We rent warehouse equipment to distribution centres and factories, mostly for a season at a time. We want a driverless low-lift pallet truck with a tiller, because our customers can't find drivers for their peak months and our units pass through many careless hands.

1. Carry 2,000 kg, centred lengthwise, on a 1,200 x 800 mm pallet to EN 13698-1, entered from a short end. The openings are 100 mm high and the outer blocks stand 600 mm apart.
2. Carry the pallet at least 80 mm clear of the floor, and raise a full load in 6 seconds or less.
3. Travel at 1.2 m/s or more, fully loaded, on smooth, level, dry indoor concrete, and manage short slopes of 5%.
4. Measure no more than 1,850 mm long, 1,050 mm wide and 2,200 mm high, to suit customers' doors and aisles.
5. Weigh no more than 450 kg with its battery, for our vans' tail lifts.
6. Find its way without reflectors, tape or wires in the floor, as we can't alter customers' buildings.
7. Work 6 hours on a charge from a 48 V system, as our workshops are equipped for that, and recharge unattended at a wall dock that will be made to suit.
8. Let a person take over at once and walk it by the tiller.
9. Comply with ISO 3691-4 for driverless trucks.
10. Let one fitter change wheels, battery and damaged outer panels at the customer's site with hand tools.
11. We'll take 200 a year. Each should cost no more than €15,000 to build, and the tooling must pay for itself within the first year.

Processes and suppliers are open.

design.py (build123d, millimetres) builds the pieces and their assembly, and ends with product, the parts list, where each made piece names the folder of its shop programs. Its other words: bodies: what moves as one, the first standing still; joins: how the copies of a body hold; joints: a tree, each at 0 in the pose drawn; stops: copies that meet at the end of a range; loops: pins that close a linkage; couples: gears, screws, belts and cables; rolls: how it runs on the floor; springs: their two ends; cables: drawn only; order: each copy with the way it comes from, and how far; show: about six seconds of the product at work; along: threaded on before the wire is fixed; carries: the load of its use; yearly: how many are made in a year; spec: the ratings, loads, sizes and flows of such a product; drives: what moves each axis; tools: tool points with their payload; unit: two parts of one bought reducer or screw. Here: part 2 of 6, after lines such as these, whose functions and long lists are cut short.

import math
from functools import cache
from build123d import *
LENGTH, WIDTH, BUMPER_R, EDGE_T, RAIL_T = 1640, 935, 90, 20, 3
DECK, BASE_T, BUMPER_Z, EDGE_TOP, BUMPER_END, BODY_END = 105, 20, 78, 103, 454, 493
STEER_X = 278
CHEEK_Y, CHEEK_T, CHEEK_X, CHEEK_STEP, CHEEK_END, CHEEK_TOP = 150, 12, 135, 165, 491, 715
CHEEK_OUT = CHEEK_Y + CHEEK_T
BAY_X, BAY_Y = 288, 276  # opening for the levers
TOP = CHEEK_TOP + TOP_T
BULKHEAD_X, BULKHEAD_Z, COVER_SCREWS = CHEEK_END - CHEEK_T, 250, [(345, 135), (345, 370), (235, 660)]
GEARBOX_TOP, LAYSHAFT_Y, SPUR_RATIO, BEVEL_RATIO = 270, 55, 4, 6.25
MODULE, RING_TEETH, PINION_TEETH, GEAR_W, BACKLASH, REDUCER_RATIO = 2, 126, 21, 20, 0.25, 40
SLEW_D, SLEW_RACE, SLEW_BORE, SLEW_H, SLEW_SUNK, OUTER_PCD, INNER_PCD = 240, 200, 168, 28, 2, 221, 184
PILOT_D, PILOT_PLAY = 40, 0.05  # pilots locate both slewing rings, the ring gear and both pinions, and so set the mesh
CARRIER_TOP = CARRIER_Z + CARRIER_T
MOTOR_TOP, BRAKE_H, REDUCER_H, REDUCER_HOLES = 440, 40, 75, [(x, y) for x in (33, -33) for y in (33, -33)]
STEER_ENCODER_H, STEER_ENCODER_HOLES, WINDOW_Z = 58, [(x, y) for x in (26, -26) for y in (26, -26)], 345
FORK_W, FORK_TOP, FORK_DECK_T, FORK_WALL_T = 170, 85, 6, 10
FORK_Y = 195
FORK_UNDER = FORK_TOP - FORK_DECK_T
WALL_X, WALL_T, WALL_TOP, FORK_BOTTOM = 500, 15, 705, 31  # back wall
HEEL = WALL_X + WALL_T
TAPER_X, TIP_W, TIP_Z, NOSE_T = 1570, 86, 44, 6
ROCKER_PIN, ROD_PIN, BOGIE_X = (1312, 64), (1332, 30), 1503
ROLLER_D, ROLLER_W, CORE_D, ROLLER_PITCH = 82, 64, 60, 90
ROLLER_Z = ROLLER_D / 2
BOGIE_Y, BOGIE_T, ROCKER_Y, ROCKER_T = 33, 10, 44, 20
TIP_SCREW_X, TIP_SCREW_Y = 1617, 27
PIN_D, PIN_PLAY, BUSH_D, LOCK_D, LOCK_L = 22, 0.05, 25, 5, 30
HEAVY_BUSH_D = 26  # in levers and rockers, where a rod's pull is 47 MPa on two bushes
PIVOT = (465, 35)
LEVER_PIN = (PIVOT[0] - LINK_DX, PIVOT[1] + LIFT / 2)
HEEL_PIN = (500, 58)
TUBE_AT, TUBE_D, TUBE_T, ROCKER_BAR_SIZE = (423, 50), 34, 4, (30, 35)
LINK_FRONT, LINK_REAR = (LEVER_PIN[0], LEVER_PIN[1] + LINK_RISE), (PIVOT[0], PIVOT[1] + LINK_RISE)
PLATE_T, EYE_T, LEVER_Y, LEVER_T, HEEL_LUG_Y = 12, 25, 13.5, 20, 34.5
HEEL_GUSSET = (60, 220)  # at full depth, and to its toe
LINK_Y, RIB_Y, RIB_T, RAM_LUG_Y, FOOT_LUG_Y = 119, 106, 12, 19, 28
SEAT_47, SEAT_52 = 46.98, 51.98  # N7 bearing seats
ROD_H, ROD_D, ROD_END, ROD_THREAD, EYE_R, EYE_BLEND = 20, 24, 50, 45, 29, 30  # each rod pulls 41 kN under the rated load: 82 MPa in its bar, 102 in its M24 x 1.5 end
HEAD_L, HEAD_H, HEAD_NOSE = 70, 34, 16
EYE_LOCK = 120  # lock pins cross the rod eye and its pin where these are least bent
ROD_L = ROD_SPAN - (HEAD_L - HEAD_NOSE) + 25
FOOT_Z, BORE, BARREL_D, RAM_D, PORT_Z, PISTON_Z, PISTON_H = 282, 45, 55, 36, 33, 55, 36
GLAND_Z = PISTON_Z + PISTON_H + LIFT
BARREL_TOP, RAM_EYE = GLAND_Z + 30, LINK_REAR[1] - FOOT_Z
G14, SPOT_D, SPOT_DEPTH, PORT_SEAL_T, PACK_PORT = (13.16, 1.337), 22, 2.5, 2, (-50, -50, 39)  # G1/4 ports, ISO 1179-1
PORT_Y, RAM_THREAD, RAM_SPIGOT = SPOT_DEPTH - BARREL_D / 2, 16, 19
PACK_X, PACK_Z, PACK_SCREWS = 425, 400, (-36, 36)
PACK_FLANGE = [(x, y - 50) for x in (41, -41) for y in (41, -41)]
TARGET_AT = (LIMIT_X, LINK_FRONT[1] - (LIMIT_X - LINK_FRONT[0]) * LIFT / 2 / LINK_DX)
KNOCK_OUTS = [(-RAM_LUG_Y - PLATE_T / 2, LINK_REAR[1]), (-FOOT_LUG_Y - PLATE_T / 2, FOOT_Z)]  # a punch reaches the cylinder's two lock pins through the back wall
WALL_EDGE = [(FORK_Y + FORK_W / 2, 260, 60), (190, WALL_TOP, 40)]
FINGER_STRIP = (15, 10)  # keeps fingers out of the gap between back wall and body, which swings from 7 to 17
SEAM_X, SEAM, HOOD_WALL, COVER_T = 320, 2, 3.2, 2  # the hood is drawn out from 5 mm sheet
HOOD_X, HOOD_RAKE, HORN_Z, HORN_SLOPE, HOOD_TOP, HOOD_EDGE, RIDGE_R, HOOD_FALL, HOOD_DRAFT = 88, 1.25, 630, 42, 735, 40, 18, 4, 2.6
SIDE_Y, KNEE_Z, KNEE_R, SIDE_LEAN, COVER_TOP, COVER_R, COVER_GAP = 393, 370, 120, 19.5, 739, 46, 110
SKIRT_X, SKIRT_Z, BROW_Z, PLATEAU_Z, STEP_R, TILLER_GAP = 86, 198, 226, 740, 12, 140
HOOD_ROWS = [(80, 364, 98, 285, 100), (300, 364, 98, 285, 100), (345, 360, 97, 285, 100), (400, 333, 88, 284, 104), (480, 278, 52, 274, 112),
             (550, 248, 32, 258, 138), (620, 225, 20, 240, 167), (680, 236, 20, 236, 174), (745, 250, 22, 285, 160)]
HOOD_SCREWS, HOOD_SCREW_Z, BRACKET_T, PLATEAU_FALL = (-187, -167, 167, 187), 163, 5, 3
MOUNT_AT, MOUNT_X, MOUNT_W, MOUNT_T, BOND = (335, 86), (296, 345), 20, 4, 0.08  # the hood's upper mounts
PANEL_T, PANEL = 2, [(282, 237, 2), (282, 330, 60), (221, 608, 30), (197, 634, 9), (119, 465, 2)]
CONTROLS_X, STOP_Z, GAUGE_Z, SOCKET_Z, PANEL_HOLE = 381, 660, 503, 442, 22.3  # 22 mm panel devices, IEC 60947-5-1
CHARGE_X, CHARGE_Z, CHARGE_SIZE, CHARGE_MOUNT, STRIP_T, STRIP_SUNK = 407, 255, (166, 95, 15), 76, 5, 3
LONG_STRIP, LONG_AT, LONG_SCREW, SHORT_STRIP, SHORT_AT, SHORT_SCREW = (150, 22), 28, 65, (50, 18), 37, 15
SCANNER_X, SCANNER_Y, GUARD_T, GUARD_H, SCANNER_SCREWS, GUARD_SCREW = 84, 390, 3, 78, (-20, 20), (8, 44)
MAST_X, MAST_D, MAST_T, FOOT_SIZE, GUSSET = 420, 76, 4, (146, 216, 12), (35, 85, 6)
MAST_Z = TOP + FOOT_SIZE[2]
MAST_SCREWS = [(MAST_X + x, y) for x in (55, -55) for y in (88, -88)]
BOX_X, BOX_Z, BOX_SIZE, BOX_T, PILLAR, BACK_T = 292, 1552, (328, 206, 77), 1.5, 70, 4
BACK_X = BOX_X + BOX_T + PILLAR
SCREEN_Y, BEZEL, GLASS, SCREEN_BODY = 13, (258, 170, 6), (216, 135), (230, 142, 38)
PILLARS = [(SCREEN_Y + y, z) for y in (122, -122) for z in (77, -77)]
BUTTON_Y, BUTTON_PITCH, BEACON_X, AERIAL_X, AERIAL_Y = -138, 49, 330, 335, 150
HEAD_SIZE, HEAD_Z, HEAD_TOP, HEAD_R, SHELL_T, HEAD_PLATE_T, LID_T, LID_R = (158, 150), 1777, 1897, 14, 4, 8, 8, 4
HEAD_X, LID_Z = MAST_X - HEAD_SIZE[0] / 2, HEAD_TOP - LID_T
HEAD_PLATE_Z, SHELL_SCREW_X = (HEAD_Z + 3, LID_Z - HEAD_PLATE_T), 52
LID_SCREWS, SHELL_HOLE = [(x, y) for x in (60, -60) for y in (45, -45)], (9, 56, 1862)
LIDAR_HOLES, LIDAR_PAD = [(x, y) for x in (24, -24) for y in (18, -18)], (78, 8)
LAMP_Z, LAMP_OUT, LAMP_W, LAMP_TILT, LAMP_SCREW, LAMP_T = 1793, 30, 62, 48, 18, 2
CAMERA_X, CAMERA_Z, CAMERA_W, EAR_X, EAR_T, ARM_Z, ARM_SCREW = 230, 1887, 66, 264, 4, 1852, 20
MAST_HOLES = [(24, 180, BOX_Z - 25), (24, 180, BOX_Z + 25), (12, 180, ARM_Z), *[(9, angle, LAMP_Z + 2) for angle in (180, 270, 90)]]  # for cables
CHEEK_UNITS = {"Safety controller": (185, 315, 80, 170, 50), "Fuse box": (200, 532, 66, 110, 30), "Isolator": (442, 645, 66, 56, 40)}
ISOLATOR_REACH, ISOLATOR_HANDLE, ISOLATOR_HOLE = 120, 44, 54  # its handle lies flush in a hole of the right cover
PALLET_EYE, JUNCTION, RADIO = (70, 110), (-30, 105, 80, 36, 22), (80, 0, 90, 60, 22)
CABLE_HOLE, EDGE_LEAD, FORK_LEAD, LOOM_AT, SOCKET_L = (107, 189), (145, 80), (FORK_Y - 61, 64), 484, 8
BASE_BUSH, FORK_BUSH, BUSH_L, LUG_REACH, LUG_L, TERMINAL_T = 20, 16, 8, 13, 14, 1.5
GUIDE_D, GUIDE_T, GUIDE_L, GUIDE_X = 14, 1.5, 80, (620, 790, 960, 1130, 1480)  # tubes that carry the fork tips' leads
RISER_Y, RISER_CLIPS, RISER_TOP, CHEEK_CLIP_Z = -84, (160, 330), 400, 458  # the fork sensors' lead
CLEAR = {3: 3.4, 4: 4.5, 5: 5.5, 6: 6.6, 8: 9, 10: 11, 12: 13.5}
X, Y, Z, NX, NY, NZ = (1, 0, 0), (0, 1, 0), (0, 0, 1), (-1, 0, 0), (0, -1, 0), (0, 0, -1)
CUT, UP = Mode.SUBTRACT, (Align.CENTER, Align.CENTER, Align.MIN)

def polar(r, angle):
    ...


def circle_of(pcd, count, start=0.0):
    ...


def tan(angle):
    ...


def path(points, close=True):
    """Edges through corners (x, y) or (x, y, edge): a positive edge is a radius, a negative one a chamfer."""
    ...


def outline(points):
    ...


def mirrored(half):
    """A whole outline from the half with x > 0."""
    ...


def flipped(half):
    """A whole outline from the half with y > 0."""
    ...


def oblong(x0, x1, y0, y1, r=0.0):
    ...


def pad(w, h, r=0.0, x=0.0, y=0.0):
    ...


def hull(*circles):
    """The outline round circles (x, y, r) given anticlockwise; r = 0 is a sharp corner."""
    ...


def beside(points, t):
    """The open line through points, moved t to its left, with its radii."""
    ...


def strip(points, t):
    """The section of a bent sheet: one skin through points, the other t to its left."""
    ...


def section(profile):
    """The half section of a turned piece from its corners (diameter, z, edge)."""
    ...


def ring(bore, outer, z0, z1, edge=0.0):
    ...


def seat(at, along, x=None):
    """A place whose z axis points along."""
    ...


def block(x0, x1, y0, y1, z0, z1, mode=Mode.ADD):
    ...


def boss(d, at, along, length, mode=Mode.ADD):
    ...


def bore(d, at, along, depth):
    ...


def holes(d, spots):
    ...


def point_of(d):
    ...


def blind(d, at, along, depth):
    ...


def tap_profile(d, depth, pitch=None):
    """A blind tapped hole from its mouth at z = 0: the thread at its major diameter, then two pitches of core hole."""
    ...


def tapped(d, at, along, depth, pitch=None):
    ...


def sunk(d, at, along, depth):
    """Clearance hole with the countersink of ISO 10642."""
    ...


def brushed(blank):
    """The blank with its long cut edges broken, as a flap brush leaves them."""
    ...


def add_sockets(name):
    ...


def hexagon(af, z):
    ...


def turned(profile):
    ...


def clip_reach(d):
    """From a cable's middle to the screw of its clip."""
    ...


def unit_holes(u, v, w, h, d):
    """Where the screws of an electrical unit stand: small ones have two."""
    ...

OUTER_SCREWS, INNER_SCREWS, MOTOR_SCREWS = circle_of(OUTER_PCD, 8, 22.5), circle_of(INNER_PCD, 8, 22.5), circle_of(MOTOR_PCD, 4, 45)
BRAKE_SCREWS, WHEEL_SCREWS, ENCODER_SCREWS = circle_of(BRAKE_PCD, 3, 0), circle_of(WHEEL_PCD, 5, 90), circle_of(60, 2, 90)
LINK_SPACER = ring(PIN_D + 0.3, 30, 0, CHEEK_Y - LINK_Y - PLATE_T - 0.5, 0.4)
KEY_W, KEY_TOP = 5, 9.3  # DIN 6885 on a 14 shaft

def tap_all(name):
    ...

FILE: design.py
@cache
def make_brake():
    with BuildPart() as p:
        revolve(section([(24, 0), (106, 0), (106, BRAKE_H, -1), (24, BRAKE_H), (24, 14), (84, 14), (84, 5), (24, 5)]), Axis.Z)
        holes(CLEAR[6], BRAKE_SCREWS)
        tap_all("Brake")
        add_sockets("Brake")
    return p.part


@cache
def make_traction_encoder():
    with BuildPart() as p:
        revolve(section([(12, 0), (70, 0), (70, 4), (48, 4), (48, 26, 2), (0, 26), (0, 20), (40, 20), (40, 3), (12, 3)]), Axis.Z)
        holes(CLEAR[4], ENCODER_SCREWS)
        add_sockets("Traction encoder")
    return p.part


# ---- Slewing bearing, bought
@cache
def make_slewing_outer_ring():
    with BuildPart() as p:
        revolve(section([(SLEW_RACE, 0), (SLEW_D, 0, -0.5), (SLEW_D, SLEW_H - 4, -0.5), (SLEW_RACE, SLEW_H - 4), (SLEW_RACE, 18), (SLEW_RACE + 4, 14), (SLEW_RACE, 10)]), Axis.Z)
        holes(CLEAR[8], OUTER_SCREWS)
        for x, y in OUTER_SCREWS:
            bore(14, (x, y, 15), Z, 10)
        tap_all("Slewing outer ring")
    return p.part


@cache
def make_slewing_inner_ring():
    d = SLEW_RACE - PILOT_PLAY
    with BuildPart() as p:
        revolve(section([(SLEW_BORE, 4), (d, 4), (d, 10), (d + 4, 14), (d, 18), (d, SLEW_H, -0.3), (SLEW_BORE, SLEW_H, -0.5)]), Axis.Z)
        tap_all("Slewing inner ring")
    return p.part


# ---- Steering gear motor, bought; z = 0 is its flange
@cache
def make_steering_reducer_case():
    with BuildPart() as p:
        extrude(pad(78, 78, 5), 8)
        revolve(section([(0, -34), (PILOT_D - PILOT_PLAY, -34, -1), (PILOT_D - PILOT_PLAY, 0), (62, 0), (62, REDUCER_H), (0, REDUCER_H)]), Axis.Z)
        revolve(section([(0, -34), (18.1, -34), (18.1, 12), (52, 12), (52, 40), (20, 40), (20, REDUCER_H), (0, REDUCER_H)]), Axis.Z, mode=CUT)
        holes(CLEAR[5], REDUCER_HOLES)
    return p.part


def pinion_shaft(inside):
    """A keyed and tapped end for a pinion; inside: the profile within the unit."""
    z = GEARBOX_TOP - 1 - CARRIER_TOP
    with BuildPart() as p:
        revolve(section([(0, z + 0.2), (13.98, z + 0.2, -0.5), (13.98, z + GEAR_W + 2), (18, z + GEAR_W + 2), *inside]), Axis.Z)
        block(4, 8, -KEY_W / 2, KEY_W / 2, z + 2, z + 20, CUT)
        tap_all("Pinion shaft")
    return p.part


@cache
def make_steering_reducer_output():
    return pinion_shaft([(18, 12.2), (50, 12.2), (50, 39.8), (12.6, 39.8), (12.6, 24), (0, 24)])


@cache
def make_steering_stator():
    with BuildPart() as p:
        extrude(Pos(0, 0, REDUCER_H) * pad(60, 60, -9), 118)
        revolve(section([(0, REDUCER_H), (12.1, REDUCER_H), (12.1, REDUCER_H + 14), (33, REDUCER_H + 14), (33, REDUCER_H + 84), (12.1, REDUCER_H + 84), (12.1, REDUCER_H + 104), (0, REDUCER_H + 104)]), Axis.Z, mode=CUT)
        add_sockets("Steering stator")
    return p.part


@cache
def make_steering_rotor():
    return turned([(0, 25), (12, 25), (12, REDUCER_H + 14.2), (32, REDUCER_H + 14.2), (32, REDUCER_H + 83.8), (12, REDUCER_H + 83.8), (12, REDUCER_H + 102), (0, REDUCER_H + 102)])


# ---- Steering encoder, bought: it reads the ring gear by a pinion of its own; z = 0 is its flange
@cache
def make_steering_encoder():
    with BuildPart() as p:
        extrude(pad(62, 62, 5), 5)
        revolve(section([(0, -34), (PILOT_D - PILOT_PLAY, -34, -1), (PILOT_D - PILOT_PLAY, 0), (58, 0), (58, STEER_ENCODER_H, 3), (0, STEER_ENCODER_H)]), Axis.Z)
        revolve(section([(0, -34), (18.1, -34), (18.1, 12), (40, 12), (40, 20), (0, 20)]), Axis.Z, mode=CUT)
        holes(CLEAR[4], STEER_ENCODER_HOLES)
        add_sockets("Steering encoder")
    return p.part


@cache
def make_steering_encoder_shaft():
    return pinion_shaft([(18, 12.2), (38, 12.2), (38, 19.8), (0, 19.8)])


# ================================================================ Fork frame and linkage
TAPER = math.degrees(math.atan2((FORK_W - TIP_W) / 2, LENGTH - TAPER_X))
BOSS_Y = ROCKER_Y + ROCKER_T + 1
BOSS_L = FORK_W / 2 - FORK_WALL_T - BOSS_Y
ROCKER_BOSS = [(PIN_D, 0), (30, 0, -0.5), (30, BOSS_L, -0.5), (PIN_D, BOSS_L)]
ROLLER_CORE = [(SEAT_47, -ROLLER_W / 2, -0.6), (CORE_D, -ROLLER_W / 2), (CORE_D, ROLLER_W / 2), (SEAT_47, ROLLER_W / 2, -0.6), (SEAT_47, 17), (41, 17), (41, -17), (SEAT_47, -17)]
ROLLER_TYRE = [(CORE_D, -ROLLER_W / 2), (ROLLER_D, -ROLLER_W / 2 + 0.5, 3), (ROLLER_D, ROLLER_W / 2 - 0.5, 3), (CORE_D, ROLLER_W / 2)]
ROLLER_AXLE = [*[(d, z - BOGIE_Y) for d, z in tap_profile(10, 14)[::-1]], (20, -BOGIE_Y, -0.6), (20, -17), (26, -17, -0.4), (26, 17, -0.4), (20, 17), (20, BOGIE_Y, -0.6),
               *[(d, BOGIE_Y - z) for d, z in tap_profile(10, 14)]]
ROD_TIP = [(0, ROD_L - ROD_END), (ROD_D, ROD_L - ROD_END), (ROD_D, ROD_L, -1.5), (0, ROD_L)]
RAM_SHAFT_Y, CENTRE_HOLE = LINK_Y + PLATE_T + 2, (8, 3)
# Linkage pins: length, and how far from the first end their lock pin crosses
PINS = {"Lever pin": (2 * (LEVER_Y + LEVER_T), LEVER_Y + LEVER_T), "Pivot pin": (2 * (HEEL_LUG_Y + PLATE_T) + 4, PLATE_T / 2 + 4),
        "Rocker pin": (FORK_W, (FORK_W / 2 + FORK_WALL_T - BOSS_Y) / 2), "Rod pin": (2 * (ROCKER_Y + ROCKER_T), ROCKER_Y + ROCKER_T),
        "Bogie pin": (ROCKER_Y + ROCKER_T - BOGIE_Y, ROCKER_T / 2), "Cylinder pin": (2 * (FOOT_LUG_Y + PLATE_T) + 4, PLATE_T / 2 + 4),
        "Ram shaft": (2 * RAM_SHAFT_Y, RAM_SHAFT_Y - RAM_LUG_Y - PLATE_T / 2)}
LINK_SHAFT = [*tap_profile(8, 16)[::-1], (PIN_D - PIN_PLAY, 0, -1), (PIN_D - PIN_PLAY, 2 * CHEEK_OUT - 0.4, -1), *[(d, 2 * CHEEK_OUT - 0.4 - z) for d, z in tap_profile(8, 16)]]


def pin_profile(name):
    return ring(0, PIN_D - PIN_PLAY, 0, PINS[name][0], 1)


@cache
def make_pin(name):
    with BuildPart() as p:
        revolve(section(pin_profile(name)), Axis.Z)
        bore(LOCK_D, (-PIN_D, 0, PINS[name][1]), X, 2 * PIN_D)
        if name == "Rocker pin":
            for z, way in ((0, Z), (FORK_W, NZ)):
                blind(CENTRE_HOLE[0], (0, 0, z), way, CENTRE_HOLE[1])
    return p.part


@cache
def make_link_shaft():
    return turned(LINK_SHAFT)


@cache
def make_back_wall():
    gate = HEEL_LUG_Y - 0.25
    with BuildPart() as p:
        extrude(outline(mirrored([(FORK_Y - gate, FORK_BOTTOM, 1), (FORK_Y - gate, 100, 4), (FORK_Y + gate, 100, 4), (FORK_Y + gate, FORK_BOTTOM, 1), (FORK_Y + FORK_W / 2, FORK_BOTTOM, 1),
                                  *WALL_EDGE])), WALL_T)
        holes(FORK_BUSH, [(s * FORK_LEAD[0], FORK_LEAD[1]) for s in (1, -1)])
        holes(18, [PALLET_EYE])
        holes(8, KNOCK_OUTS)
        holes(4, unit_holes(*JUNCTION) + [(RISER_Y + clip_reach(5), z) for z in RISER_CLIPS])
    return p.part


@cache
def make_finger_strip():
    with BuildPart() as p:
        extrude(strip(mirrored([(WALL_EDGE[0][0], 200), *WALL_EDGE]), FINGER_STRIP[0]), -FINGER_STRIP[1])
    return p.part


@cache
def make_lead_guide():
    return turned(ring(GUIDE_D - 2 * GUIDE_T, GUIDE_D, 0, GUIDE_L))


@cache
def rib_blank():
    with BuildPart() as p:
        extrude(outline([(WALL_X, FORK_BOTTOM), (WALL_X, 598), (440, 580, 15), (431, 300, 100), (431, 130, 30), (452, 85, 30), (452, FORK_BOTTOM, 8)]), RIB_T)
        holes(PIN_D, [LINK_REAR])
        holes(FORK_BUSH, [(LOOM_AT, FORK_LEAD[1]), (LOOM_AT, RISER_TOP)])
    return p.part


@cache
def make_rib():
    return brushed(rib_blank())


@cache
def make_heel_lug():
    with BuildPart() as p:
        extrude(hull((*PIVOT, 22), (WALL_X, FORK_BOTTOM, 0), (WALL_X, 125, 0), (WALL_X - 5, 125, 0)), PLATE_T)
        holes(PIN_D, [PIVOT])
        bore(LOCK_D, Vector(*PIVOT, PLATE_T / 2) + Vector(polar(35, EYE_LOCK)), (*polar(-1, EYE_LOCK), 0), 70)
    return p.part


@cache
def make_heel_gusset():
    """Stands behind a heel lug and leads its thrust into the deck, well past the rod's notch."""
    full, toe = (HEEL + x for x in HEEL_GUSSET)
    with BuildPart() as p:
        extrude(outline([(HEEL, FORK_BOTTOM), (full, FORK_BOTTOM), (toe, FORK_UNDER - 8), (toe, FORK_UNDER), (HEEL, FORK_UNDER)]), PLATE_T)
    return p.part


@cache
def make_ram_lug():
    with BuildPart() as p:
        extrude(hull((WALL_X, LINK_REAR[1] - 32, 0), (WALL_X, LINK_REAR[1] + 42, 0), (*LINK_REAR, 25)), PLATE_T)
        holes(PIN_D, [LINK_REAR])
        bore(LOCK_D, (LINK_REAR[0] - 30, LINK_REAR[1], PLATE_T / 2), X, 70)
    return p.part


@cache
def make_fork_deck():
    with BuildPart() as p:
        notch = [(HEEL + 85, LEVER_Y + 1, 6), (HEEL + 5, LEVER_Y + 1), (HEEL + 5, HEEL_LUG_Y, 1), (HEEL, HEEL_LUG_Y)]  # for the rod, and for the levers' noses
        extrude(outline(flipped([*notch, (HEEL, FORK_W / 2), (TAPER_X, FORK_W / 2, 20), (LENGTH, TIP_W / 2, 6)])), FORK_DECK_T)
        extrude(outline(flipped([(1419, 35, 3), (1452, 48, 10), (1545, 48, 10), (1587, 35, 3)])), FORK_DECK_T, mode=CUT)
        for s in (1, -1):
            extrude(pad(56, 28, 3, 1318, s * 52), FORK_DECK_T, mode=CUT)
            sunk(5, (TIP_SCREW_X, s * TIP_SCREW_Y, FORK_DECK_T), NZ, FORK_DECK_T)
    return p.part


def fork_wall(s):
    """s: the side of the fork's middle that it stands on."""
    y, run = s * FORK_W / 2, (LENGTH - NOSE_T - TAPER_X) / math.cos(math.radians(TAPER))
    way = Vector(*polar(1, -s * TAPER))
    end = Vector(TAPER_X, y) + way * run
    with BuildPart() as p:
        extrude(strip([(HEEL, y), (TAPER_X, y, 20 + FORK_WALL_T), (end.X, end.Y)], -s * FORK_WALL_T), FORK_UNDER)
        under = [(HEEL, 0), (TAPER_X + 12, 0), (TAPER_X + 12, 28), (TAPER_X - 10, 28), (1437, 12), (1280, 12), (1160, FORK_BOTTOM), (HEEL, FORK_BOTTOM)]
        extrude(Plane.XZ * outline(under), FORK_W, both=True, mode=CUT)
        nose = Plane(origin=(TAPER_X, y, 0), x_dir=way, z_dir=way.cross(Vector(Z)))
        extrude(nose * outline([(0, 0), (run + 1, 0), (run + 1, TIP_Z), (run, TIP_Z), (10, 28), (0, 28)]), 12, both=True, mode=CUT)
        bore(PIN_D, (ROCKER_PIN[0], -FORK_W, ROCKER_PIN[1]), Y, 2 * FORK_W)
        bore(14, (ROD_PIN[0], -FORK_W, ROD_PIN[1]), Y, 2 * FORK_W)
    return p.part


@cache
def make_left_fork_wall():
    return brushed(fork_wall(-1))


@cache
def make_right_fork_wall():
    return brushed(fork_wall(1))


@cache
def make_fork_nose():
    with BuildPart() as p:
        extrude(oblong(-TIP_W / 2, TIP_W / 2, TIP_Z, FORK_UNDER), NOSE_T)
        holes(14, [(0, FORK_UNDER - 14)])
    return p.part


@cache
def make_rocker_boss():
    with BuildPart() as p:
        revolve(section(ROCKER_BOSS), Axis.Z)
        bore(LOCK_D, (-20, 0, BOSS_L / 2), X, 40)
    return p.part


@cache
def make_lever_plate():
    with BuildPart() as p:
        extrude(hull((*LEVER_PIN, 22), (*PIVOT, 23), (*HEEL_PIN, 23)), LEVER_T)
        holes(HEAVY_BUSH_D, [LEVER_PIN, PIVOT, HEEL_PIN])
        holes(TUBE_D + 0.4, [TUBE_AT])
    return p.part


@cache
def make_lever_tube():
    return brushed(turned(ring(TUBE_D - 2 * TUBE_T, TUBE_D, -(FORK_Y + LEVER_Y + LEVER_T), FORK_Y + LEVER_Y + LEVER_T)))


@cache
def make_upper_link():
    with BuildPart() as p:
        extrude(hull((*LINK_FRONT, 22), (*LINK_REAR, 22)), PLATE_T)
        holes(BUSH_D, [LINK_FRONT, LINK_REAR])
        holes(8, [TARGET_AT])
    return p.part


@cache
def make_link_tube():
    return turned(ring(TUBE_D - 2 * TUBE_T, TUBE_D, -LINK_Y, LINK_Y))


@cache
def make_link_spacer():
    return turned(LINK_SPACER)


@cache
def rod_blank(length):
    """Eye and bar in one, along z; the far end is square, to be turned."""
    neck = ROD_L - ROD_END - 10
    with BuildPart() as p:
        with BuildSketch(Plane.ZX) as plan:
            Circle(EYE_R)
            add(outline(flipped([(0, ROD_H / 2), (neck - 20, ROD_H / 2, 60), (neck, EYE_T / 2), (length, EYE_T / 2)])))
            fillet(plan.vertices().filter_by_position(Axis.X, 1, EYE_R), EYE_BLEND)
        extrude(amount=EYE_T / 2, both=True)
        bore(PIN_D, (0, -EYE_T, 0), Y, 2 * EYE_T)
        way = Vector(polar(1, EYE_LOCK)[1], 0, polar(1, EYE_LOCK)[0])
        bore(LOCK_D, way * (EYE_R + 5), -way, 2 * EYE_R + 10)
    return p.part


@cache
def make_pull_rod():
    with BuildPart() as p:
        add(brushed(rod_blank(ROD_L - ROD_END)))
        revolve(section(ROD_TIP), Axis.Z)
    return p.part


@cache
def make_rod_head():
    """Its pin lies along z; the rod screws into it from -x."""
    half = ROCKER_Y - 1
    with BuildPart() as p:
        block(HEAD_NOSE - HEAD_L, HEAD_NOSE, -HEAD_H / 2, HEAD_H / 2, -half, half)
        holes(PIN_D, [(0, 0)])
        tapped(ROD_D, (HEAD_NOSE - HEAD_L, 0, 0), X, 31, 1.5)
        bore(LOCK_D, (0, -HEAD_H / 2, 0), Y, HEAD_H)
    return p.part


@cache
def make_rocker_plate():
    with BuildPart() as p:
        extrude(hull((*ROCKER_PIN, 18), (ROD_PIN[0] - 10, ROD_PIN[1] + 2, 20), (ROD_PIN[0] + 15, ROD_PIN[1], 18), (BOGIE_X, ROLLER_Z, 21)), ROCKER_T)
        holes(HEAVY_BUSH_D, [ROCKER_PIN, ROD_PIN])
        holes(PIN_D, [(BOGIE_X, ROLLER_Z)])
        bore(LOCK_D, (BOGIE_X, ROLLER_Z - 30, ROCKER_T / 2), Y, 60)
    return p.part


@cache
def make_rocker_bar():
    with BuildPart() as p:
        Box(*ROCKER_BAR_SIZE, 2 * ROCKER_Y)
    return p.part


@cache
def make_bogie_plate():
    with BuildPart() as p:
        extrude(hull((-ROLLER_PITCH / 2, 0, 18), (0, 0, 22), (ROLLER_PITCH / 2, 0, 18), (0, 0, 22)), BOGIE_T)
        holes(BUSH_D, [(0, 0)])
        for s in (1, -1):
            sunk(10, (s * ROLLER_PITCH / 2, 0, BOGIE_T), NZ, BOGIE_T)
    return p.part


# ---- Load roller, bought
@cache
def make_roller_core():
    return turned(ROLLER_CORE)


@cache
def make_roller_tyre():
    return turned(ROLLER_TYRE)


@cache
def make_roller_axle():
    return turned(ROLLER_AXLE)


# ================================================================ Lift cylinder, from its foot pin up
BARREL_Z, PISTON_TOP, GROOVE_Z, GUIDE_Z = PISTON_Z - 5, PISTON_Z + PISTON_H, PISTON_Z + 22, PISTON_Z + 7
GROOVE_D, GROOVE_W, SEAL_H, DISH_D = 37, 6.3, 5.8, 24  # groove to ISO 5597; the U-cup parks 27 above the weld; the dish lets the oil under the seated piston
RELIEF_D, RELIEF_Z, LEAK_Z = BORE + 0.6, PISTON_Z + 5, GLAND_Z - 3  # the hone runs out in the relief, over the weld; what passes the seal goes back to the tank
CYLINDER_FOOT = [(0, -22), (BARREL_D, -22, -2), (BARREL_D, BARREL_Z, -2), (BORE - 0.2, BARREL_Z), (BORE - 0.2, PISTON_Z, -0.5), (DISH_D, PISTON_Z), (DISH_D, PISTON_Z - 1),
                 (6, PISTON_Z - 1 - point_of(DISH_D - 6)), (6, PORT_Z - 4), (0, PORT_Z - 4 - point_of(6))]
BARREL = [(RELIEF_D, BARREL_Z), (BARREL_D, BARREL_Z, -2), (BARREL_D, BARREL_TOP, -0.5), (48, BARREL_TOP), (48, BARREL_TOP - 20), (46.5, BARREL_TOP - 20), (46.5, BARREL_TOP - 24), (BORE, BARREL_TOP - 27),
          (BORE, RELIEF_Z + 1), (RELIEF_D, RELIEF_Z)]
GLAND = [(RAM_D + 0.05, GLAND_Z, -0.5), (BORE - 0.1, GLAND_Z, -0.5), (BORE - 0.1, BARREL_TOP - 17), (48, BARREL_TOP - 17, -1), (48, BARREL_TOP - 3), (45.6, BARREL_TOP - 3), (45.6, BARREL_TOP),
         (BARREL_D, BARREL_TOP), (BARREL_D, BARREL_TOP + 10, -0.5), (42, BARREL_TOP + 10, -0.4), (42, BARREL_TOP + 4), (RAM_D + 0.05, BARREL_TOP + 4)]
PISTON = [(0, PISTON_Z), (BORE - 0.2, PISTON_Z, -1), (BORE - 0.2, GUIDE_Z), (42, GUIDE_Z), (42, GUIDE_Z + 10), (BORE - 0.2, GUIDE_Z + 10), (BORE - 0.2, GROOVE_Z), (GROOVE_D, GROOVE_Z), (GROOVE_D, GROOVE_Z + GROOVE_W),
          (BORE - 0.2, GROOVE_Z + GROOVE_W), (BORE - 0.2, PISTON_TOP, -0.5), *[(d, PISTON_TOP - z) for d, z in tap_profile(RAM_THREAD, RAM_SPIGOT + 3, 1.5)]]
RAM = [(0, PISTON_TOP - RAM_SPIGOT), (RAM_THREAD, PISTON_TOP - RAM_SPIGOT, -1.5), (RAM_THREAD, PISTON_TOP - 3), (RAM_THREAD - 2.4, PISTON_TOP - 3), (RAM_THREAD - 2.4, PISTON_TOP),
       (RAM_D - 0.05, PISTON_TOP, -1), (RAM_D - 0.05, RAM_EYE + 20, -2), (0, RAM_EYE + 20)]


@cache
def make_cylinder_foot():
    with BuildPart() as p:
        revolve(section(CYLINDER_FOOT), Axis.Z)
        bore(BUSH_D, (0, -30, 0), Y, 60)
        bore(SPOT_D, (0, PORT_Y, PORT_Z), NY, SPOT_DEPTH)
        tapped(G14[0], (0, PORT_Y, PORT_Z), Y, 12, G14[1])
        blind(6, (0, PORT_Y, PORT_Z), Y, -PORT_Y)
    return p.part


@cache
def make_cylinder_barrel():
    with BuildPart() as p:
        revolve(section(BARREL), Axis.Z)
        bore(5, (-BARREL_D / 2, 0, LEAK_Z), X, 7)
    return p.part


@cache
def make_cylinder_gland():
    with BuildPart() as p:
        revolve(section(GLAND), Axis.Z)
        for s in (1, -1):
            blind(4, (0, s * BARREL_D / 2, BARREL_TOP + 5), (0, -s, 0), 3.5)  # for the hook spanner
    return p.part


@cache
def make_piston():
    with BuildPart() as p:
        revolve(section(PISTON), Axis.Z)
        for x, y in circle_of(30, 2):
            blind(4, (x, y, PISTON_Z), Z, 4)  # for the pin spanner
    return p.part


@cache
def make_ram():
    with BuildPart() as p:
        revolve(section(RAM), Axis.Z)
        bore(PIN_D + 0.05, (0, -20, RAM_EYE), Y, 40)
    return p.part


@cache
def make_piston_seal():
    """Its lips point down, to the oil, and stand 0.4 into the bore and the groove."""
    return turned([(GROOVE_D - 0.8, 0), (GROOVE_D + 2, 0), ((GROOVE_D + BORE) / 2, SEAL_H / 2), (BORE - 2, 0), (BORE + 0.8, 0), (BORE - 0.2, SEAL_H), (GROOVE_D + 0.2, SEAL_H)])


@cache
def make_guide_strip():
    with BuildPart() as p:
        revolve(section(ring(42, BORE - 0.06, 0, 9.7)), Axis.Z)
        block(0, BORE, -1, 1, 0, 9.7, CUT)
    return p.part


@cache
def make_leak_elbow():
    """M5 stud along -z, push-in end along +x."""
    with BuildPart() as p:
        boss(5, (0, 0, 0), NZ, 3.5)
        extrude(hexagon(8, 0), 4)
        boss(7, (0, 0, 4), Z, 10)
        boss(8, (0, 0, 9.5), X, 14)
        bore(2.5, (0, 0, -3.5), Z, 14)
        bore(2.5, (0, 0, 9.5), X, 14)
    return p.part


@cache
def make_hose_elbow():
    """G1/4 stud along -z, hose tail along +x; z = 0 is the port's face."""
    with BuildPart() as p:
        boss(G14[0], (0, 0, PORT_SEAL_T), NZ, 12)
        extrude(hexagon(19, PORT_SEAL_T), 5)
        boss(16, (0, 0, 6), Z, 20)
        boss(14, (0, 0, 18), X, 28)
        bore(6, (0, 0, -10), Z, 30)
        bore(6, (0, 0, 18), X, 28)
    return p.part


# ---- Power pack, bought; z = 0 is the manifold's underside, y = 0 its back
@cache
def make_pump_manifold():
    with BuildPart() as p:
        block(-50, 50, -100, 0, 0, 50)
        boss(36, (0, -100, 25), NY, 40)  # lowering solenoid
        boss(20, (-50, -78, 14), NX, 12)  # relief valve
        boss(44, (0, -50, 0), NZ, 55)  # gear pump
        for x in PACK_SCREWS:
            bore(CLEAR[8], (x, 0, 25), NY, 100)
        bore(G14[0], PACK_PORT, X, 12)
        tap_all("Pump manifold")
        add_sockets("Pump manifold")
    return p.part


@cache
def make_pump_motor():
    with BuildPart() as p:
        with Locations((0, -50, 50)):
            add(turned([(0, 0), (88, 0), (88, 118), (92, 118), (92, 138, 6), (0, 138)]))
        extrude(Pos(0, 0, 50) * pad(96, 96, 6, 0, -50), 8)
        holes(CLEAR[5], PACK_FLANGE)
        add_sockets("Pump motor")
    return p.part


@cache
def make_oil_tank():
    with BuildPart() as p:
        extrude(pad(96, 96, 6, 0, -50), -8)
        extrude(pad(96, 96, 40, 0, -50), -150)
        extrude(pad(90, 90, 37, 0, -50), -147, mode=CUT)
        holes(CLEAR[5], PACK_FLANGE)
        boss(24, (0, -97, -25), NY, 18)
        add_sockets("Oil tank")
    return p.part


# ================================================================ Covers
def blend(*points):
    """A profile of corners (z, size, radius) as a function of z."""
    table = sorted((p.X, p.Y) for e in path(points, False) for p in e.positions([k / 60 for k in range(61)]))
    return lambda z: next((a + (b - a) * (z - z0) / (z1 - z0) for (z0, a), (z1, b) in zip(table, table[1:]) if z <= z1 and z1 > z0 + 1e-9), table[-1][1])


def hood_row(z):
    """HOOD_ROWS at z, eased over 40 mm."""
    rows = []
    for h in (min(max(z + dz, HOOD_ROWS[0][0]), HOOD_ROWS[-1][0]) for dz in range(-20, 21, 4)):
        a, b = next((a, b) for a, b in zip(HOOD_ROWS, HOOD_ROWS[1:]) if h <= b[0])
        rows.append([u + (v - u) * (h - a[0]) / (b[0] - a[0]) for u, v in zip(a[1:], b[1:])])
    return [sum(column) / len(rows) for column in zip(*rows)]


def face_x(z):
    """The hood's front face."""
    return HOOD_X + (z - DECK) * tan(HOOD_RAKE)


def crown(z, lean, r):
    """What the top edge of radius r takes off a wall that leans so far."""
    a = math.radians(lean)
    z0 = HOOD_TOP - r * (1 - math.sin(a))
    return 0 if z <= z0 else r * math.cos(a) - math.sqrt(max(r**2 - (z - HOOD_TOP + r) ** 2, 0)) - tan(lean) * (z - z0)


@cache
def hood_body(wall, bottom, rear):
    """The hood as a solid, or with wall the room in it: a loft of plan sections, with the skirt and the plateau round the tiller."""
    side = blend((0, SIDE_Y - 2), (KNEE_Z, SIDE_Y - 2, KNEE_R), (900, SIDE_Y - 2 - (900 - KNEE_Z) * tan(SIDE_LEAN)))
    far = (HORN_Z + 200, face_x(HORN_Z) + 200 / tan(HORN_SLOPE))
    horn = blend((0, face_x(0)), (HORN_Z, face_x(HORN_Z), 30), far)
    tongue = blend((0, face_x(0)), (HORN_Z - 6, face_x(HORN_Z - 6), 220), far)
    less_wall = lambda f, z, k=1.0: min(f(min(z + wall * math.sin(t), HOOD_TOP)) - k * wall * math.cos(t) for t in (math.radians(d) for d in range(-20, 91, 3)))
    flank = lambda z: side(z) - crown(z, SIDE_LEAN, HOOD_EDGE)
    levels = [706 - (706 - bottom) * (k / 40) * (0.5 + k / 80) for k in range(40, -1, -1)] + [HOOD_TOP - wall - (HOOD_EDGE - wall) * (1 - math.sin(math.radians(a))) for a in (28, 40, 50, 58, 66, 73, 80)]
    draft, wires = tan(HOOD_DRAFT), []
    for z in levels:
        corner, radius, run_out, tongue_y = hood_row(z)
        middle = 0.6 * horn(z) + 0.4 * run_out
        bevel = (side(z) - draft * (SEAM_X - run_out) - corner) / (run_out - horn(z))
        falling = max(0, (z + wall - 620) / (HOOD_TOP - 620))
        x_horn = -less_wall(lambda h: -horn(h) - crown(h, 90 - HORN_SLOPE, RIDGE_R), z)
        x_tongue = max(-less_wall(lambda h: -tongue(h) - crown(h, 90 - HORN_SLOPE, RIDGE_R), z), x_horn)

        def on_bevel(h):
            c, _, r, _ = hood_row(h)
            return c + (flank(h) - side(h)) + (middle - horn(h)) * (side(h) - draft * (SEAM_X - r) - c) / (r - horn(h))

        y_side, y_bevel = less_wall(flank, z), less_wall(on_bevel, z, math.hypot(1, bevel))
        x_run = (y_side - draft * SEAM_X - y_bevel + bevel * middle) / (bevel - draft)
        y_run, y_rear, y_step = y_side - draft * (SEAM_X - x_run), y_side + draft * (rear - SEAM_X), tongue_y + wall * (x_tongue - x_horn) / 48
        half = [(x_horn, y_step + 30), (x_horn, y_run - (x_run - x_horn) * bevel, radius - wall * (1 + 0.3 * falling)), (x_run, y_run, 80 - wall), (rear, y_rear)]
        step = [(x_tongue, y_step), (x_tongue, y_step + 10), (x_horn, y_step + 20), (x_horn, y_step + 30)]
        edges = [Edge.make_line((x_tongue, -y_step), step[0]), Edge.make_bezier(*step), *path(flipped(half), False), Edge.make_bezier(*[(x, -y) for x, y in step[::-1]])]
        wires.append(Pos(SEAM_X, 0, z) * Rot(0, -HOOD_FALL * falling**2, 0) * Pos(-SEAM_X, 0, 0) * Wire(edges))
    plan = lambda d: outline(flipped([(SKIRT_X + d, HOOD_ROWS[0][1] + 3 - d, 99 - d), (HOOD_ROWS[0][3], SIDE_Y + 1 - d - draft * (SEAM_X - HOOD_ROWS[0][3]), 80 - d), (rear - 1, SIDE_Y + 1 - d + draft * (rear - 1 - SEAM_X))]))
    brow = lambda g: outline(mirrored([(238 + g * math.sqrt(2), BROW_Z - 59), (179 + g * tan(22.5), BROW_Z + g, 20 + g)]))
    plateau = lambda d: outline(flipped([(206 - d, 72 + 0.68 * d, 14 + d), (rear - 2, 72 + 1.07 * d + (rear - 208) * 0.39)]))
    top = Pos(SEAM_X, 0, PLATEAU_Z) * Rot(0, -PLATEAU_FALL, 0) * Pos(-SEAM_X, 0, 0)
    with BuildPart() as skirt:
        steps = beside([(0, bottom + 1), (0, SKIRT_Z - 2), (9, SKIRT_Z + 17)], -wall)
        loft([Pos(0, 0, z) * plan(d) for d, z in steps], ruled=True)
        fillet(skirt.edges().filter_by_position(Axis.Z, steps[1][1] - 0.1, steps[1][1] + 0.1), STEP_R - wall)
    with BuildPart() as badge:
        loft([Plane.YZ.offset(SKIRT_X + d) * brow(g) for d, g in beside([(0, -20), (0, -2), (10, 19)], -wall)[1:]], ruled=True)
        fillet(badge.faces().sort_by(Axis.X)[0].edges().sort_by(Axis.Z)[1:], STEP_R - wall)
    with BuildPart() as table:
        loft([Pos(0, 0, z) * plateau(d) for d, z in beside([(-20, 0), (-1, 0), (39, -48)], -wall)[1:]], ruled=True)
        fillet(table.faces().sort_by(Axis.Z)[-1].edges(), STEP_R - wall)
    with BuildPart() as p:
        add(Solid.make_loft(wires))
        add([skirt.part, badge.part, top * table.part])
    return p.part


@cache
def make_hood():
    outer, inner = hood_body(0, DECK - 10, SEAM_X + 15), hood_body(HOOD_WALL, DECK - 25, SEAM_X + 30)
    with BuildPart() as p:
        add(outer)
        add(inner, mode=CUT)
        block(0, SEAM_X, -500, 500, DECK + 0.6, 800, Mode.INTERSECT)
        extrude(Pos(0, 0, 712) * oblong(STEER_X - TILLER_GAP / 2, SEAM_X + 100, -TILLER_GAP / 2, TILLER_GAP / 2, TILLER_GAP / 2 - 0.01), 40, mode=CUT)
        for y in HOOD_SCREWS:
            bore(CLEAR[5], (SKIRT_X - 1, y, HOOD_SCREW_Z), X, 6)
    return p.part


def mount_section():
    under = lambda x: (x, PLATEAU_Z - HOOD_WALL - BOND - (SEAM_X - x) * tan(PLATEAU_FALL))
    return outline([(MOUNT_X[0], TOP), (MOUNT_X[1], TOP), (MOUNT_X[1], TOP + MOUNT_T), (SEAM_X, TOP + MOUNT_T, 4), under(SEAM_X), under(MOUNT_X[0])])


@cache
def make_hood_mount():
    """Cemented under the hood's plateau; its foot is screwed to the top plate."""
    with BuildPart() as p:
        extrude(mount_section(), MOUNT_W)
        bore(CLEAR[6], (MOUNT_AT[0], TOP, MOUNT_W / 2), Y, MOUNT_T)
    return p.part

@cache
def make_front_panel():
    with BuildPart() as p:
        extrude(outline(mirrored(PANEL)), PANEL_T)
    return p.part


COVER_X = SEAM_X + SEAM
COVER_LINE = [(SIDE_Y, DECK), (SIDE_Y, KNEE_Z, KNEE_R), (SIDE_Y - (COVER_TOP - KNEE_Z) * tan(SIDE_LEAN), COVER_TOP, COVER_R), (COVER_GAP, COVER_TOP)]
SLOPE_OUT = (0, -math.cos(math.radians(SIDE_LEAN)), math.sin(math.radians(SIDE_LEAN)))
SOCKET_HOLES = [(x, y) for x in (14, -14) for y in (14, -14)]


def on_slope(z, x=CONTROLS_X):
    """A place on the left cover's leaning face, z axis outward."""
    return seat((x, -SIDE_Y + (z - KNEE_Z) * tan(SIDE_LEAN), z), SLOPE_OUT, X)


def side_cover(s):
    with BuildPart() as p:
        extrude(Plane.YZ.offset(COVER_X) * strip([(s * c[0], *c[1:]) for c in COVER_LINE], s * COVER_T), BODY_END - COVER_X)
        if s < 0:
            for d, place in [(PANEL_HOLE, on_slope(STOP_Z)), (52.4, on_slope(GAUGE_Z)), (PANEL_HOLE, on_slope(SOCKET_Z)), (4, on_slope(589, 355)), (4, on_slope(570, 355))]:
                bore(d, place.position, -Vector(SLOPE_OUT), COVER_T + 1)
            extrude(Plane.XZ.offset(SIDE_Y) * pad(70, 78, 6, CHARGE_X, CHARGE_Z), -COVER_T, mode=CUT)
            for k in (1, -1):
                bore(CLEAR[5], (CHARGE_X + k * CHARGE_MOUNT, -SIDE_Y, CHARGE_Z), Y, COVER_T)
        else:
            x, y, z = on_slope(CHEEK_UNITS["Isolator"][1], CHEEK_UNITS["Isolator"][0]).position
            bore(ISOLATOR_HOLE, (x, -y, z), (0, SLOPE_OUT[1], -SLOPE_OUT[2]), COVER_T + 1)
    return p.part


@cache
def make_left_cover():
    return brushed(side_cover(-1))


@cache
def make_right_cover():
    return brushed(side_cover(1))


@cache
def make_rear_panel():
    edge, skin = CHEEK_Y - 2, beside(COVER_LINE, COVER_T)
    with BuildPart() as p:
        extrude(outline([*skin, (COVER_GAP, CHEEK_TOP - 3), (edge, CHEEK_TOP - 3, 8), (edge, BULKHEAD_Z, 8), (BAY_Y, BULKHEAD_Z, 8), (BAY_Y, DECK)]), COVER_T)
        holes(CLEAR[5], COVER_SCREWS)
    return p.part


STRIPS = [(LONG_STRIP, 0, s * LONG_AT) for s in (1, -1)] + [(SHORT_STRIP, s * SHORT_AT, 0) for s in (1, -1)]
STRIP_SCREWS = [(k * LONG_SCREW, s * LONG_AT) for s in (1, -1) for k in (1, -1)] + [(s * (SHORT_AT + SHORT_SCREW), 0) for s in (1, -1)]
STRIP_STUDS = [(0, s * LONG_AT) for s in (1, -1)] + [(s * (SHORT_AT - SHORT_SCREW), 0) for s in (1, -1)]
STUD_SLEEVE = 8  # the studs clamp strip, sleeve and lug metal to metal
STRIP_TAP, STRIP_FLOOR = 8.2, 2.5  # the strips' screws are live: their holes are blind, with a floor toward the steel cover


def strip_pocket(size, x, y):
    return pad(size[0] + 0.4, size[1] + 0.4, 3.2, x, y)


@cache
def make_charging_plate():
    w, h, t = CHARGE_SIZE
    with BuildPart() as p:
        extrude(pad(w, h, 2), t)
        for contact in STRIPS:
            extrude(Pos(0, 0, t) * strip_pocket(*contact), -STRIP_SUNK, mode=CUT)
        for x, y in STRIP_SCREWS:
            bore(5, (x, y, t - STRIP_SUNK), NZ, STRIP_TAP)
            bore(4.2, (x, y, STRIP_FLOOR), Z, t)
        holes(STUD_SLEEVE + 0.2, STRIP_STUDS)
        holes(CLEAR[5], [(s * CHARGE_MOUNT, 0) for s in (1, -1)])
        for s in (1, -1):
            bore(10, (s * CHARGE_MOUNT, 0, t), NZ, 6)
    return p.part


def contact_strip(size, screws):
    with BuildPart() as p:
        extrude(pad(*size, 3), STRIP_T)
        for x in screws:
            sunk(5, (x, 0, STRIP_T), NZ, STRIP_T)
    return p.part


@cache
def make_power_contact():
    return contact_strip(LONG_STRIP, (-LONG_SCREW, 0, LONG_SCREW))


@cache
def make_pilot_contact():
    return contact_strip(SHORT_STRIP, (-SHORT_SCREW, SHORT_SCREW))


@cache
def make_cable_lug(d):
    with BuildPart() as p:
        extrude(hull((0, 0, 5), (LUG_REACH, 0, d / 2 + 1.5)), TERMINAL_T)
        boss(d + 2, (LUG_REACH, 0, 0), Z, LUG_L)
        holes(5.3, [(0, 0)])
    return p.part


@cache
def make_scanner_guard():
    with BuildPart() as p:
        extrude(Plane.XZ * strip([(-30, 0), (37, 0, 2 * GUARD_T), (37, GUARD_H, 2 * GUARD_T), (-33, GUARD_H)], GUARD_T), 33, both=True)
        extrude(pad(20, 2 * GUARD_SCREW[1] + 18, 5, GUARD_SCREW[0]), GUARD_T)
        for s in (1, -1):
            sunk(4, (GUARD_SCREW[0], s * GUARD_SCREW[1], GUARD_T), NZ, GUARD_T)
        bore(12, (0, 0, 0), Z, GUARD_T)
        for y in SCANNER_SCREWS:
            bore(CLEAR[4], (0, y, 0), Z, GUARD_T)
    return p.part


@cache
def make_safety_scanner():
    with BuildPart() as p:
        extrude(Pos(0, 0, GUARD_T) * pad(60, 62, 3), 36)
        extrude(Plane.YZ.offset(-30) * pad(17, 11, 1, 0, 12), -1)
        for x, y in circle_of(62, 4, 45):
            boss(4.5, (x, y, GUARD_T + 36), Z, 1.5)
        tap_all("Safety scanner")
    return p.part


@cache
def make_scanner_window():
    return turned([(0, GUARD_T + 36), (44, GUARD_T + 36), (42, GUARD_H - GUARD_T - 2, 3), (0, GUARD_H - GUARD_T - 2)])


# ================================================================ Mast, screen box and head
@cache
def make_mast():
    with BuildPart() as p:
        revolve(section(ring(MAST_D - 2 * MAST_T, MAST_D, MAST_Z, LID_Z)), Axis.Z)
        for d, angle, z in MAST_HOLES:
            bore(d, (*polar(MAST_D / 2, angle), z), (*polar(-1, angle), 0), 10)
    return p.part


@cache
def make_mast_foot():
    with BuildPart() as p:
        extrude(pad(*FOOT_SIZE[:2], 2), FOOT_SIZE[2])
        holes(60, [(0, 0)])
        for x, y in MAST_SCREWS:
            sunk(10, (x - MAST_X, y, FOOT_SIZE[2]), NZ, FOOT_SIZE[2])
    return p.part


@cache
def make_mast_gusset():
    w, h, t = GUSSET
    with BuildPart() as p:
        extrude(outline([(0, 0, -5), (w, 0), (w, 4), (3, h), (0, h)]), t)
    return p.part


@cache
def make_screen_saddle():
    with BuildPart() as p:
        extrude(oblong(BACK_X + BACK_T - MAST_X, -12, -45, 45), GUSSET[2])
        holes(MAST_D + 0.2, [(0, 0)])
    return p.part


@cache
def make_screen_back():
    with BuildPart() as p:
        extrude(pad(BOX_SIZE[0] - 2 * BOX_T - 1, BOX_SIZE[1] - 2 * BOX_T - 1, 3), BACK_T)
        holes(CLEAR[4], PILLARS)
        holes(24, [(0, z - BOX_Z) for _, _, z in MAST_HOLES[:2]])
        holes(4, unit_holes(*RADIO))
    return p.part


@cache
def box_blank():
    """A pan: z = 0 is its front, x its width; it opens toward +z."""
    w, h, d = BOX_SIZE[0] / 2, BOX_SIZE[1] / 2, BOX_SIZE[2]
    t, r = BOX_T, 2 * BOX_T
    with BuildPart() as p:
        extrude(Plane.XZ * strip([(-w, d), (-w, 0, r), (w, 0, r), (w, d)], t), h - r - 0.5, both=True)
        extrude(Plane.YZ * strip([(-h, d), (-h, 0, r), (h, 0, r), (h, d)], t), w - r - 0.5, both=True)
        for s in (1, -1):
            block(-w + t + 0.3, w - t - 0.3, s * h, s * (h - t), r + 1.5, d)
            block(s * w, s * (w - t), -h + t, h - t, r + 1.5, d)
        extrude(pad(SCREEN_BODY[0] + 1, SCREEN_BODY[1] + 1, 2, SCREEN_Y), t, mode=CUT)
        holes(CLEAR[4], PILLARS)
        holes(PANEL_HOLE, [(BUTTON_Y, k * BUTTON_PITCH) for k in (1, 0, -1)])
        bore(PANEL_HOLE, (0, h, BEACON_X - BOX_X), NY, t)
        for s in (1, -1):
            bore(8.3, (s * AERIAL_Y, h, AERIAL_X - BOX_X), NY, t)
    return p.part


@cache
def make_screen_box():
    return brushed(box_blank())


@cache
def make_screen():
    with BuildPart() as p:
        extrude(pad(*BEZEL[:2], 9, SCREEN_Y), -BEZEL[2])
        chamfer(p.faces().sort_by(Axis.Z)[0].edges(), 2)
        extrude(pad(*SCREEN_BODY[:2], 2, SCREEN_Y), SCREEN_BODY[2])
        extrude(Pos(0, 0, -BEZEL[2]) * pad(*GLASS, 0, SCREEN_Y + 7), 1.5, mode=CUT)
        tap_all("Screen")
        add_sockets("Screen")
    return p.part


@cache
def make_screen_glass():
    with BuildPart() as p:
        extrude(Pos(0, 0, 0.3 - BEZEL[2]) * pad(GLASS[0] - 2, GLASS[1] - 2, 0, SCREEN_Y + 7), 1.2)
    return p.part


# Panel devices, bought: the panel's face is z = 0, their M22 x 1 neck points down
NECK = [(0, -28), (20, -28), (20, -14), (22, -14), (22, 0)]


@cache
def make_button_body():
    return turned([*NECK, (29, 0), (29, 9, -1.5), (0, 9)])


@cache
def make_stop_collar():
    return turned([*NECK, (52, 0), (52, 1.5), (29, 1.5), (29, 9, -1.5), (0, 9)])


@cache
def make_mushroom():
    return turned([(0, 9), (24, 9), (24, 17), (38, 19, 1), (38, 27, 3), (20, 30, 20), (0, 30)])


@cache
def make_selector_knob():
    with BuildPart() as p:
        boss(24, (0, 0, 9), Z, 4)
        extrude(Pos(0, 0, 13) * pad(8, 26, 2), 13)
    return p.part


@cache
def make_button_cap():
    return turned([(0, 9), (28, 9), (28, 19, 2), (0, 19)])


@cache
def make_beacon_base():
    ribs = [corner for z in (17, 24) for corner in ((50, z), (52, z + 0.5), (52, z + 3.5), (50, z + 4))]
    with BuildPart() as p:
        revolve(section([*NECK, (76, 0), (76, 6, 2), (50, 6), *ribs, (50, 48), (44, 48), (44, 45), (47, 45), (47, 42), (0, 42)]), Axis.Z)
        holes(3.4, circle_of(58, 3, 10))
    return p.part


@cache
def make_beacon_lens():
    return turned([(0, 42), (47, 42), (47, 45), (44, 45), (44, 48), (49, 48), (48, 84, 5), (0, 86)])


@cache
def make_aerial_socket():
    return turned([(0, -12), (8, -12), (8, 0), (14, 0), (14, 9, -1), (0, 9)])


@cache
def make_aerial():
    with BuildPart() as p:
        revolve(section([(0, 9), (14, 9), (14, 20), (13, 21), (14, 22), (14, 26), (13, 27), (14, 28), (14, 44), (0, 44)]), Axis.Z)
        extrude(Plane.YZ * oblong(-10, 10, 43, 165, 7), 4.5, both=True)
    return p.part


@cache
def make_battery_gauge():
    return turned([(0, -36), (48, -36), (48, -14), (52, -14), (52, 0), (59, 0), (58, 5, 1.5), (50, 5), (50, 4), (52, 4), (52, 3), (0, 3)])


@cache
def make_service_socket():
    with BuildPart() as p:
        revolve(section([*NECK, (22, 3), (0, 3)]), Axis.Z)
        extrude(pad(37, 37, 3), 3)
        for x, y in SOCKET_HOLES:
            bore(3.2, (x, y, 3), NZ, 2)
    return p.part


@cache
def make_socket_cap():
    return turned([(0, 3), (32, 3), (32, 16, 2), (5, 16), (5, 18), (0, 18)])


def head_section(inset):
    return pad(HEAD_SIZE[0] - 2 * inset, HEAD_SIZE[1] - 2 * inset, HEAD_R - inset)


@cache
def make_head_plate():
    with BuildPart() as p:
        extrude(head_section(SHELL_T + 0.2), HEAD_PLATE_T)
        holes(MAST_D + 0.4, [(0, 0)])
        holes(5, LID_SCREWS)
        for s in (1, -1):
            for k in (1, -1):
                tapped(4, (k * SHELL_SCREW_X, s * (HEAD_SIZE[1] / 2 - SHELL_T - 0.2), HEAD_PLATE_T / 2), (0, -s, 0), 9)
    return p.part


def head_shell(front):
    """Half of the head's wall, open toward +x."""
    x, y = HEAD_SIZE[0] / 2, HEAD_SIZE[1] / 2
    with BuildPart() as p:
        extrude(Pos(0, 0, HEAD_Z) * strip([(-0.25, y), (-x, y, HEAD_R), (-x, -y, HEAD_R), (-0.25, -y)], SHELL_T), LID_Z - HEAD_Z)
        for s in (1, -1):
            for z in HEAD_PLATE_Z:
                bore(CLEAR[4], (-SHELL_SCREW_X, s * y, z + HEAD_PLATE_T / 2), (0, -s, 0), SHELL_T)
            bore(SHELL_HOLE[0], (-SHELL_HOLE[1], s * y, SHELL_HOLE[2]), (0, -s, 0), SHELL_T)
            bore(4, (-LAMP_SCREW, s * y, LAMP_Z + 2), (0, -s, 0), SHELL_T)
            bore(9, (-0.25, s * y, LAMP_Z + 2), (0, -s, 0), SHELL_T)
            if front:
                bore(4, (-x, s * LAMP_SCREW, LAMP_Z + 2), X, SHELL_T)
                bore(4, (-x, s * ARM_SCREW, ARM_Z), X, SHELL_T)
        if front:
            bore(9, (-x, 0, LAMP_Z + 2), X, SHELL_T)
            bore(12, (-x, 0, ARM_Z), X, SHELL_T)
    return p.part


@cache
def make_head_front():
    return head_shell(True)


@cache
def make_head_back():
    return head_shell(False)


@cache
def make_head_lid():
    with BuildPart() as p:
        extrude(head_section(0), LID_T)
        fillet(p.faces().sort_by(Axis.Z)[-1].edges(), LID_R)
        holes(14, [(0, 0)])
        holes(CLEAR[4], LIDAR_HOLES)
        for x, y in LID_SCREWS:
            sunk(5, (x, y, LID_T), NZ, LID_T)
    return p.part


@cache
def make_lidar_pad():
    with BuildPart() as p:
        extrude(pad(LIDAR_PAD[0], LIDAR_PAD[0], 4), LIDAR_PAD[1])
        holes(14, [(0, 0)])
        holes(CLEAR[4], LIDAR_HOLES)
    return p.part


@cache
def make_lidar():
    with BuildPart() as p:
        extrude(pad(65, 65, 9), 27)
        revolve(section([(0, 27), (62, 27), (58, 36, 2), (0, 38)]), Axis.Z)
        for s in (1, -1):
            for u in range(-20, 21, 5):
                block(u - 1, u + 1, s * 29.5, s * 33, 4, 24, CUT)
        tap_all("Lidar")
    return p.part


@cache
def make_lidar_window():
    return turned([(0, 38), (43, 36.5), (43, 68, 21), (0, 68)])


@cache
def make_lamp_bracket():
    """z = 0 lies on the head's wall."""
    y = LAMP_W / 2 + LAMP_T
    with BuildPart() as p:
        extrude(Plane.YZ * strip([(-y, LAMP_OUT + 9), (-y, 0, 2 * LAMP_T), (y, 0, 2 * LAMP_T), (y, LAMP_OUT + 9)], LAMP_T), 12, both=True)
        extrude(Plane.XZ * outline([(-12, -1), (12, -1), (12, 12), (6, LAMP_OUT + 9, 4), (-10, LAMP_OUT + 9, 4), (-12, 12)]), y, both=True, mode=Mode.INTERSECT)
        holes(CLEAR[4], [(0, s * LAMP_SCREW) for s in (1, -1)])
        holes(9, [(0, 0)])
        bore(CLEAR[5], (-2, -y, LAMP_OUT), Y, 2 * y)
    return p.part
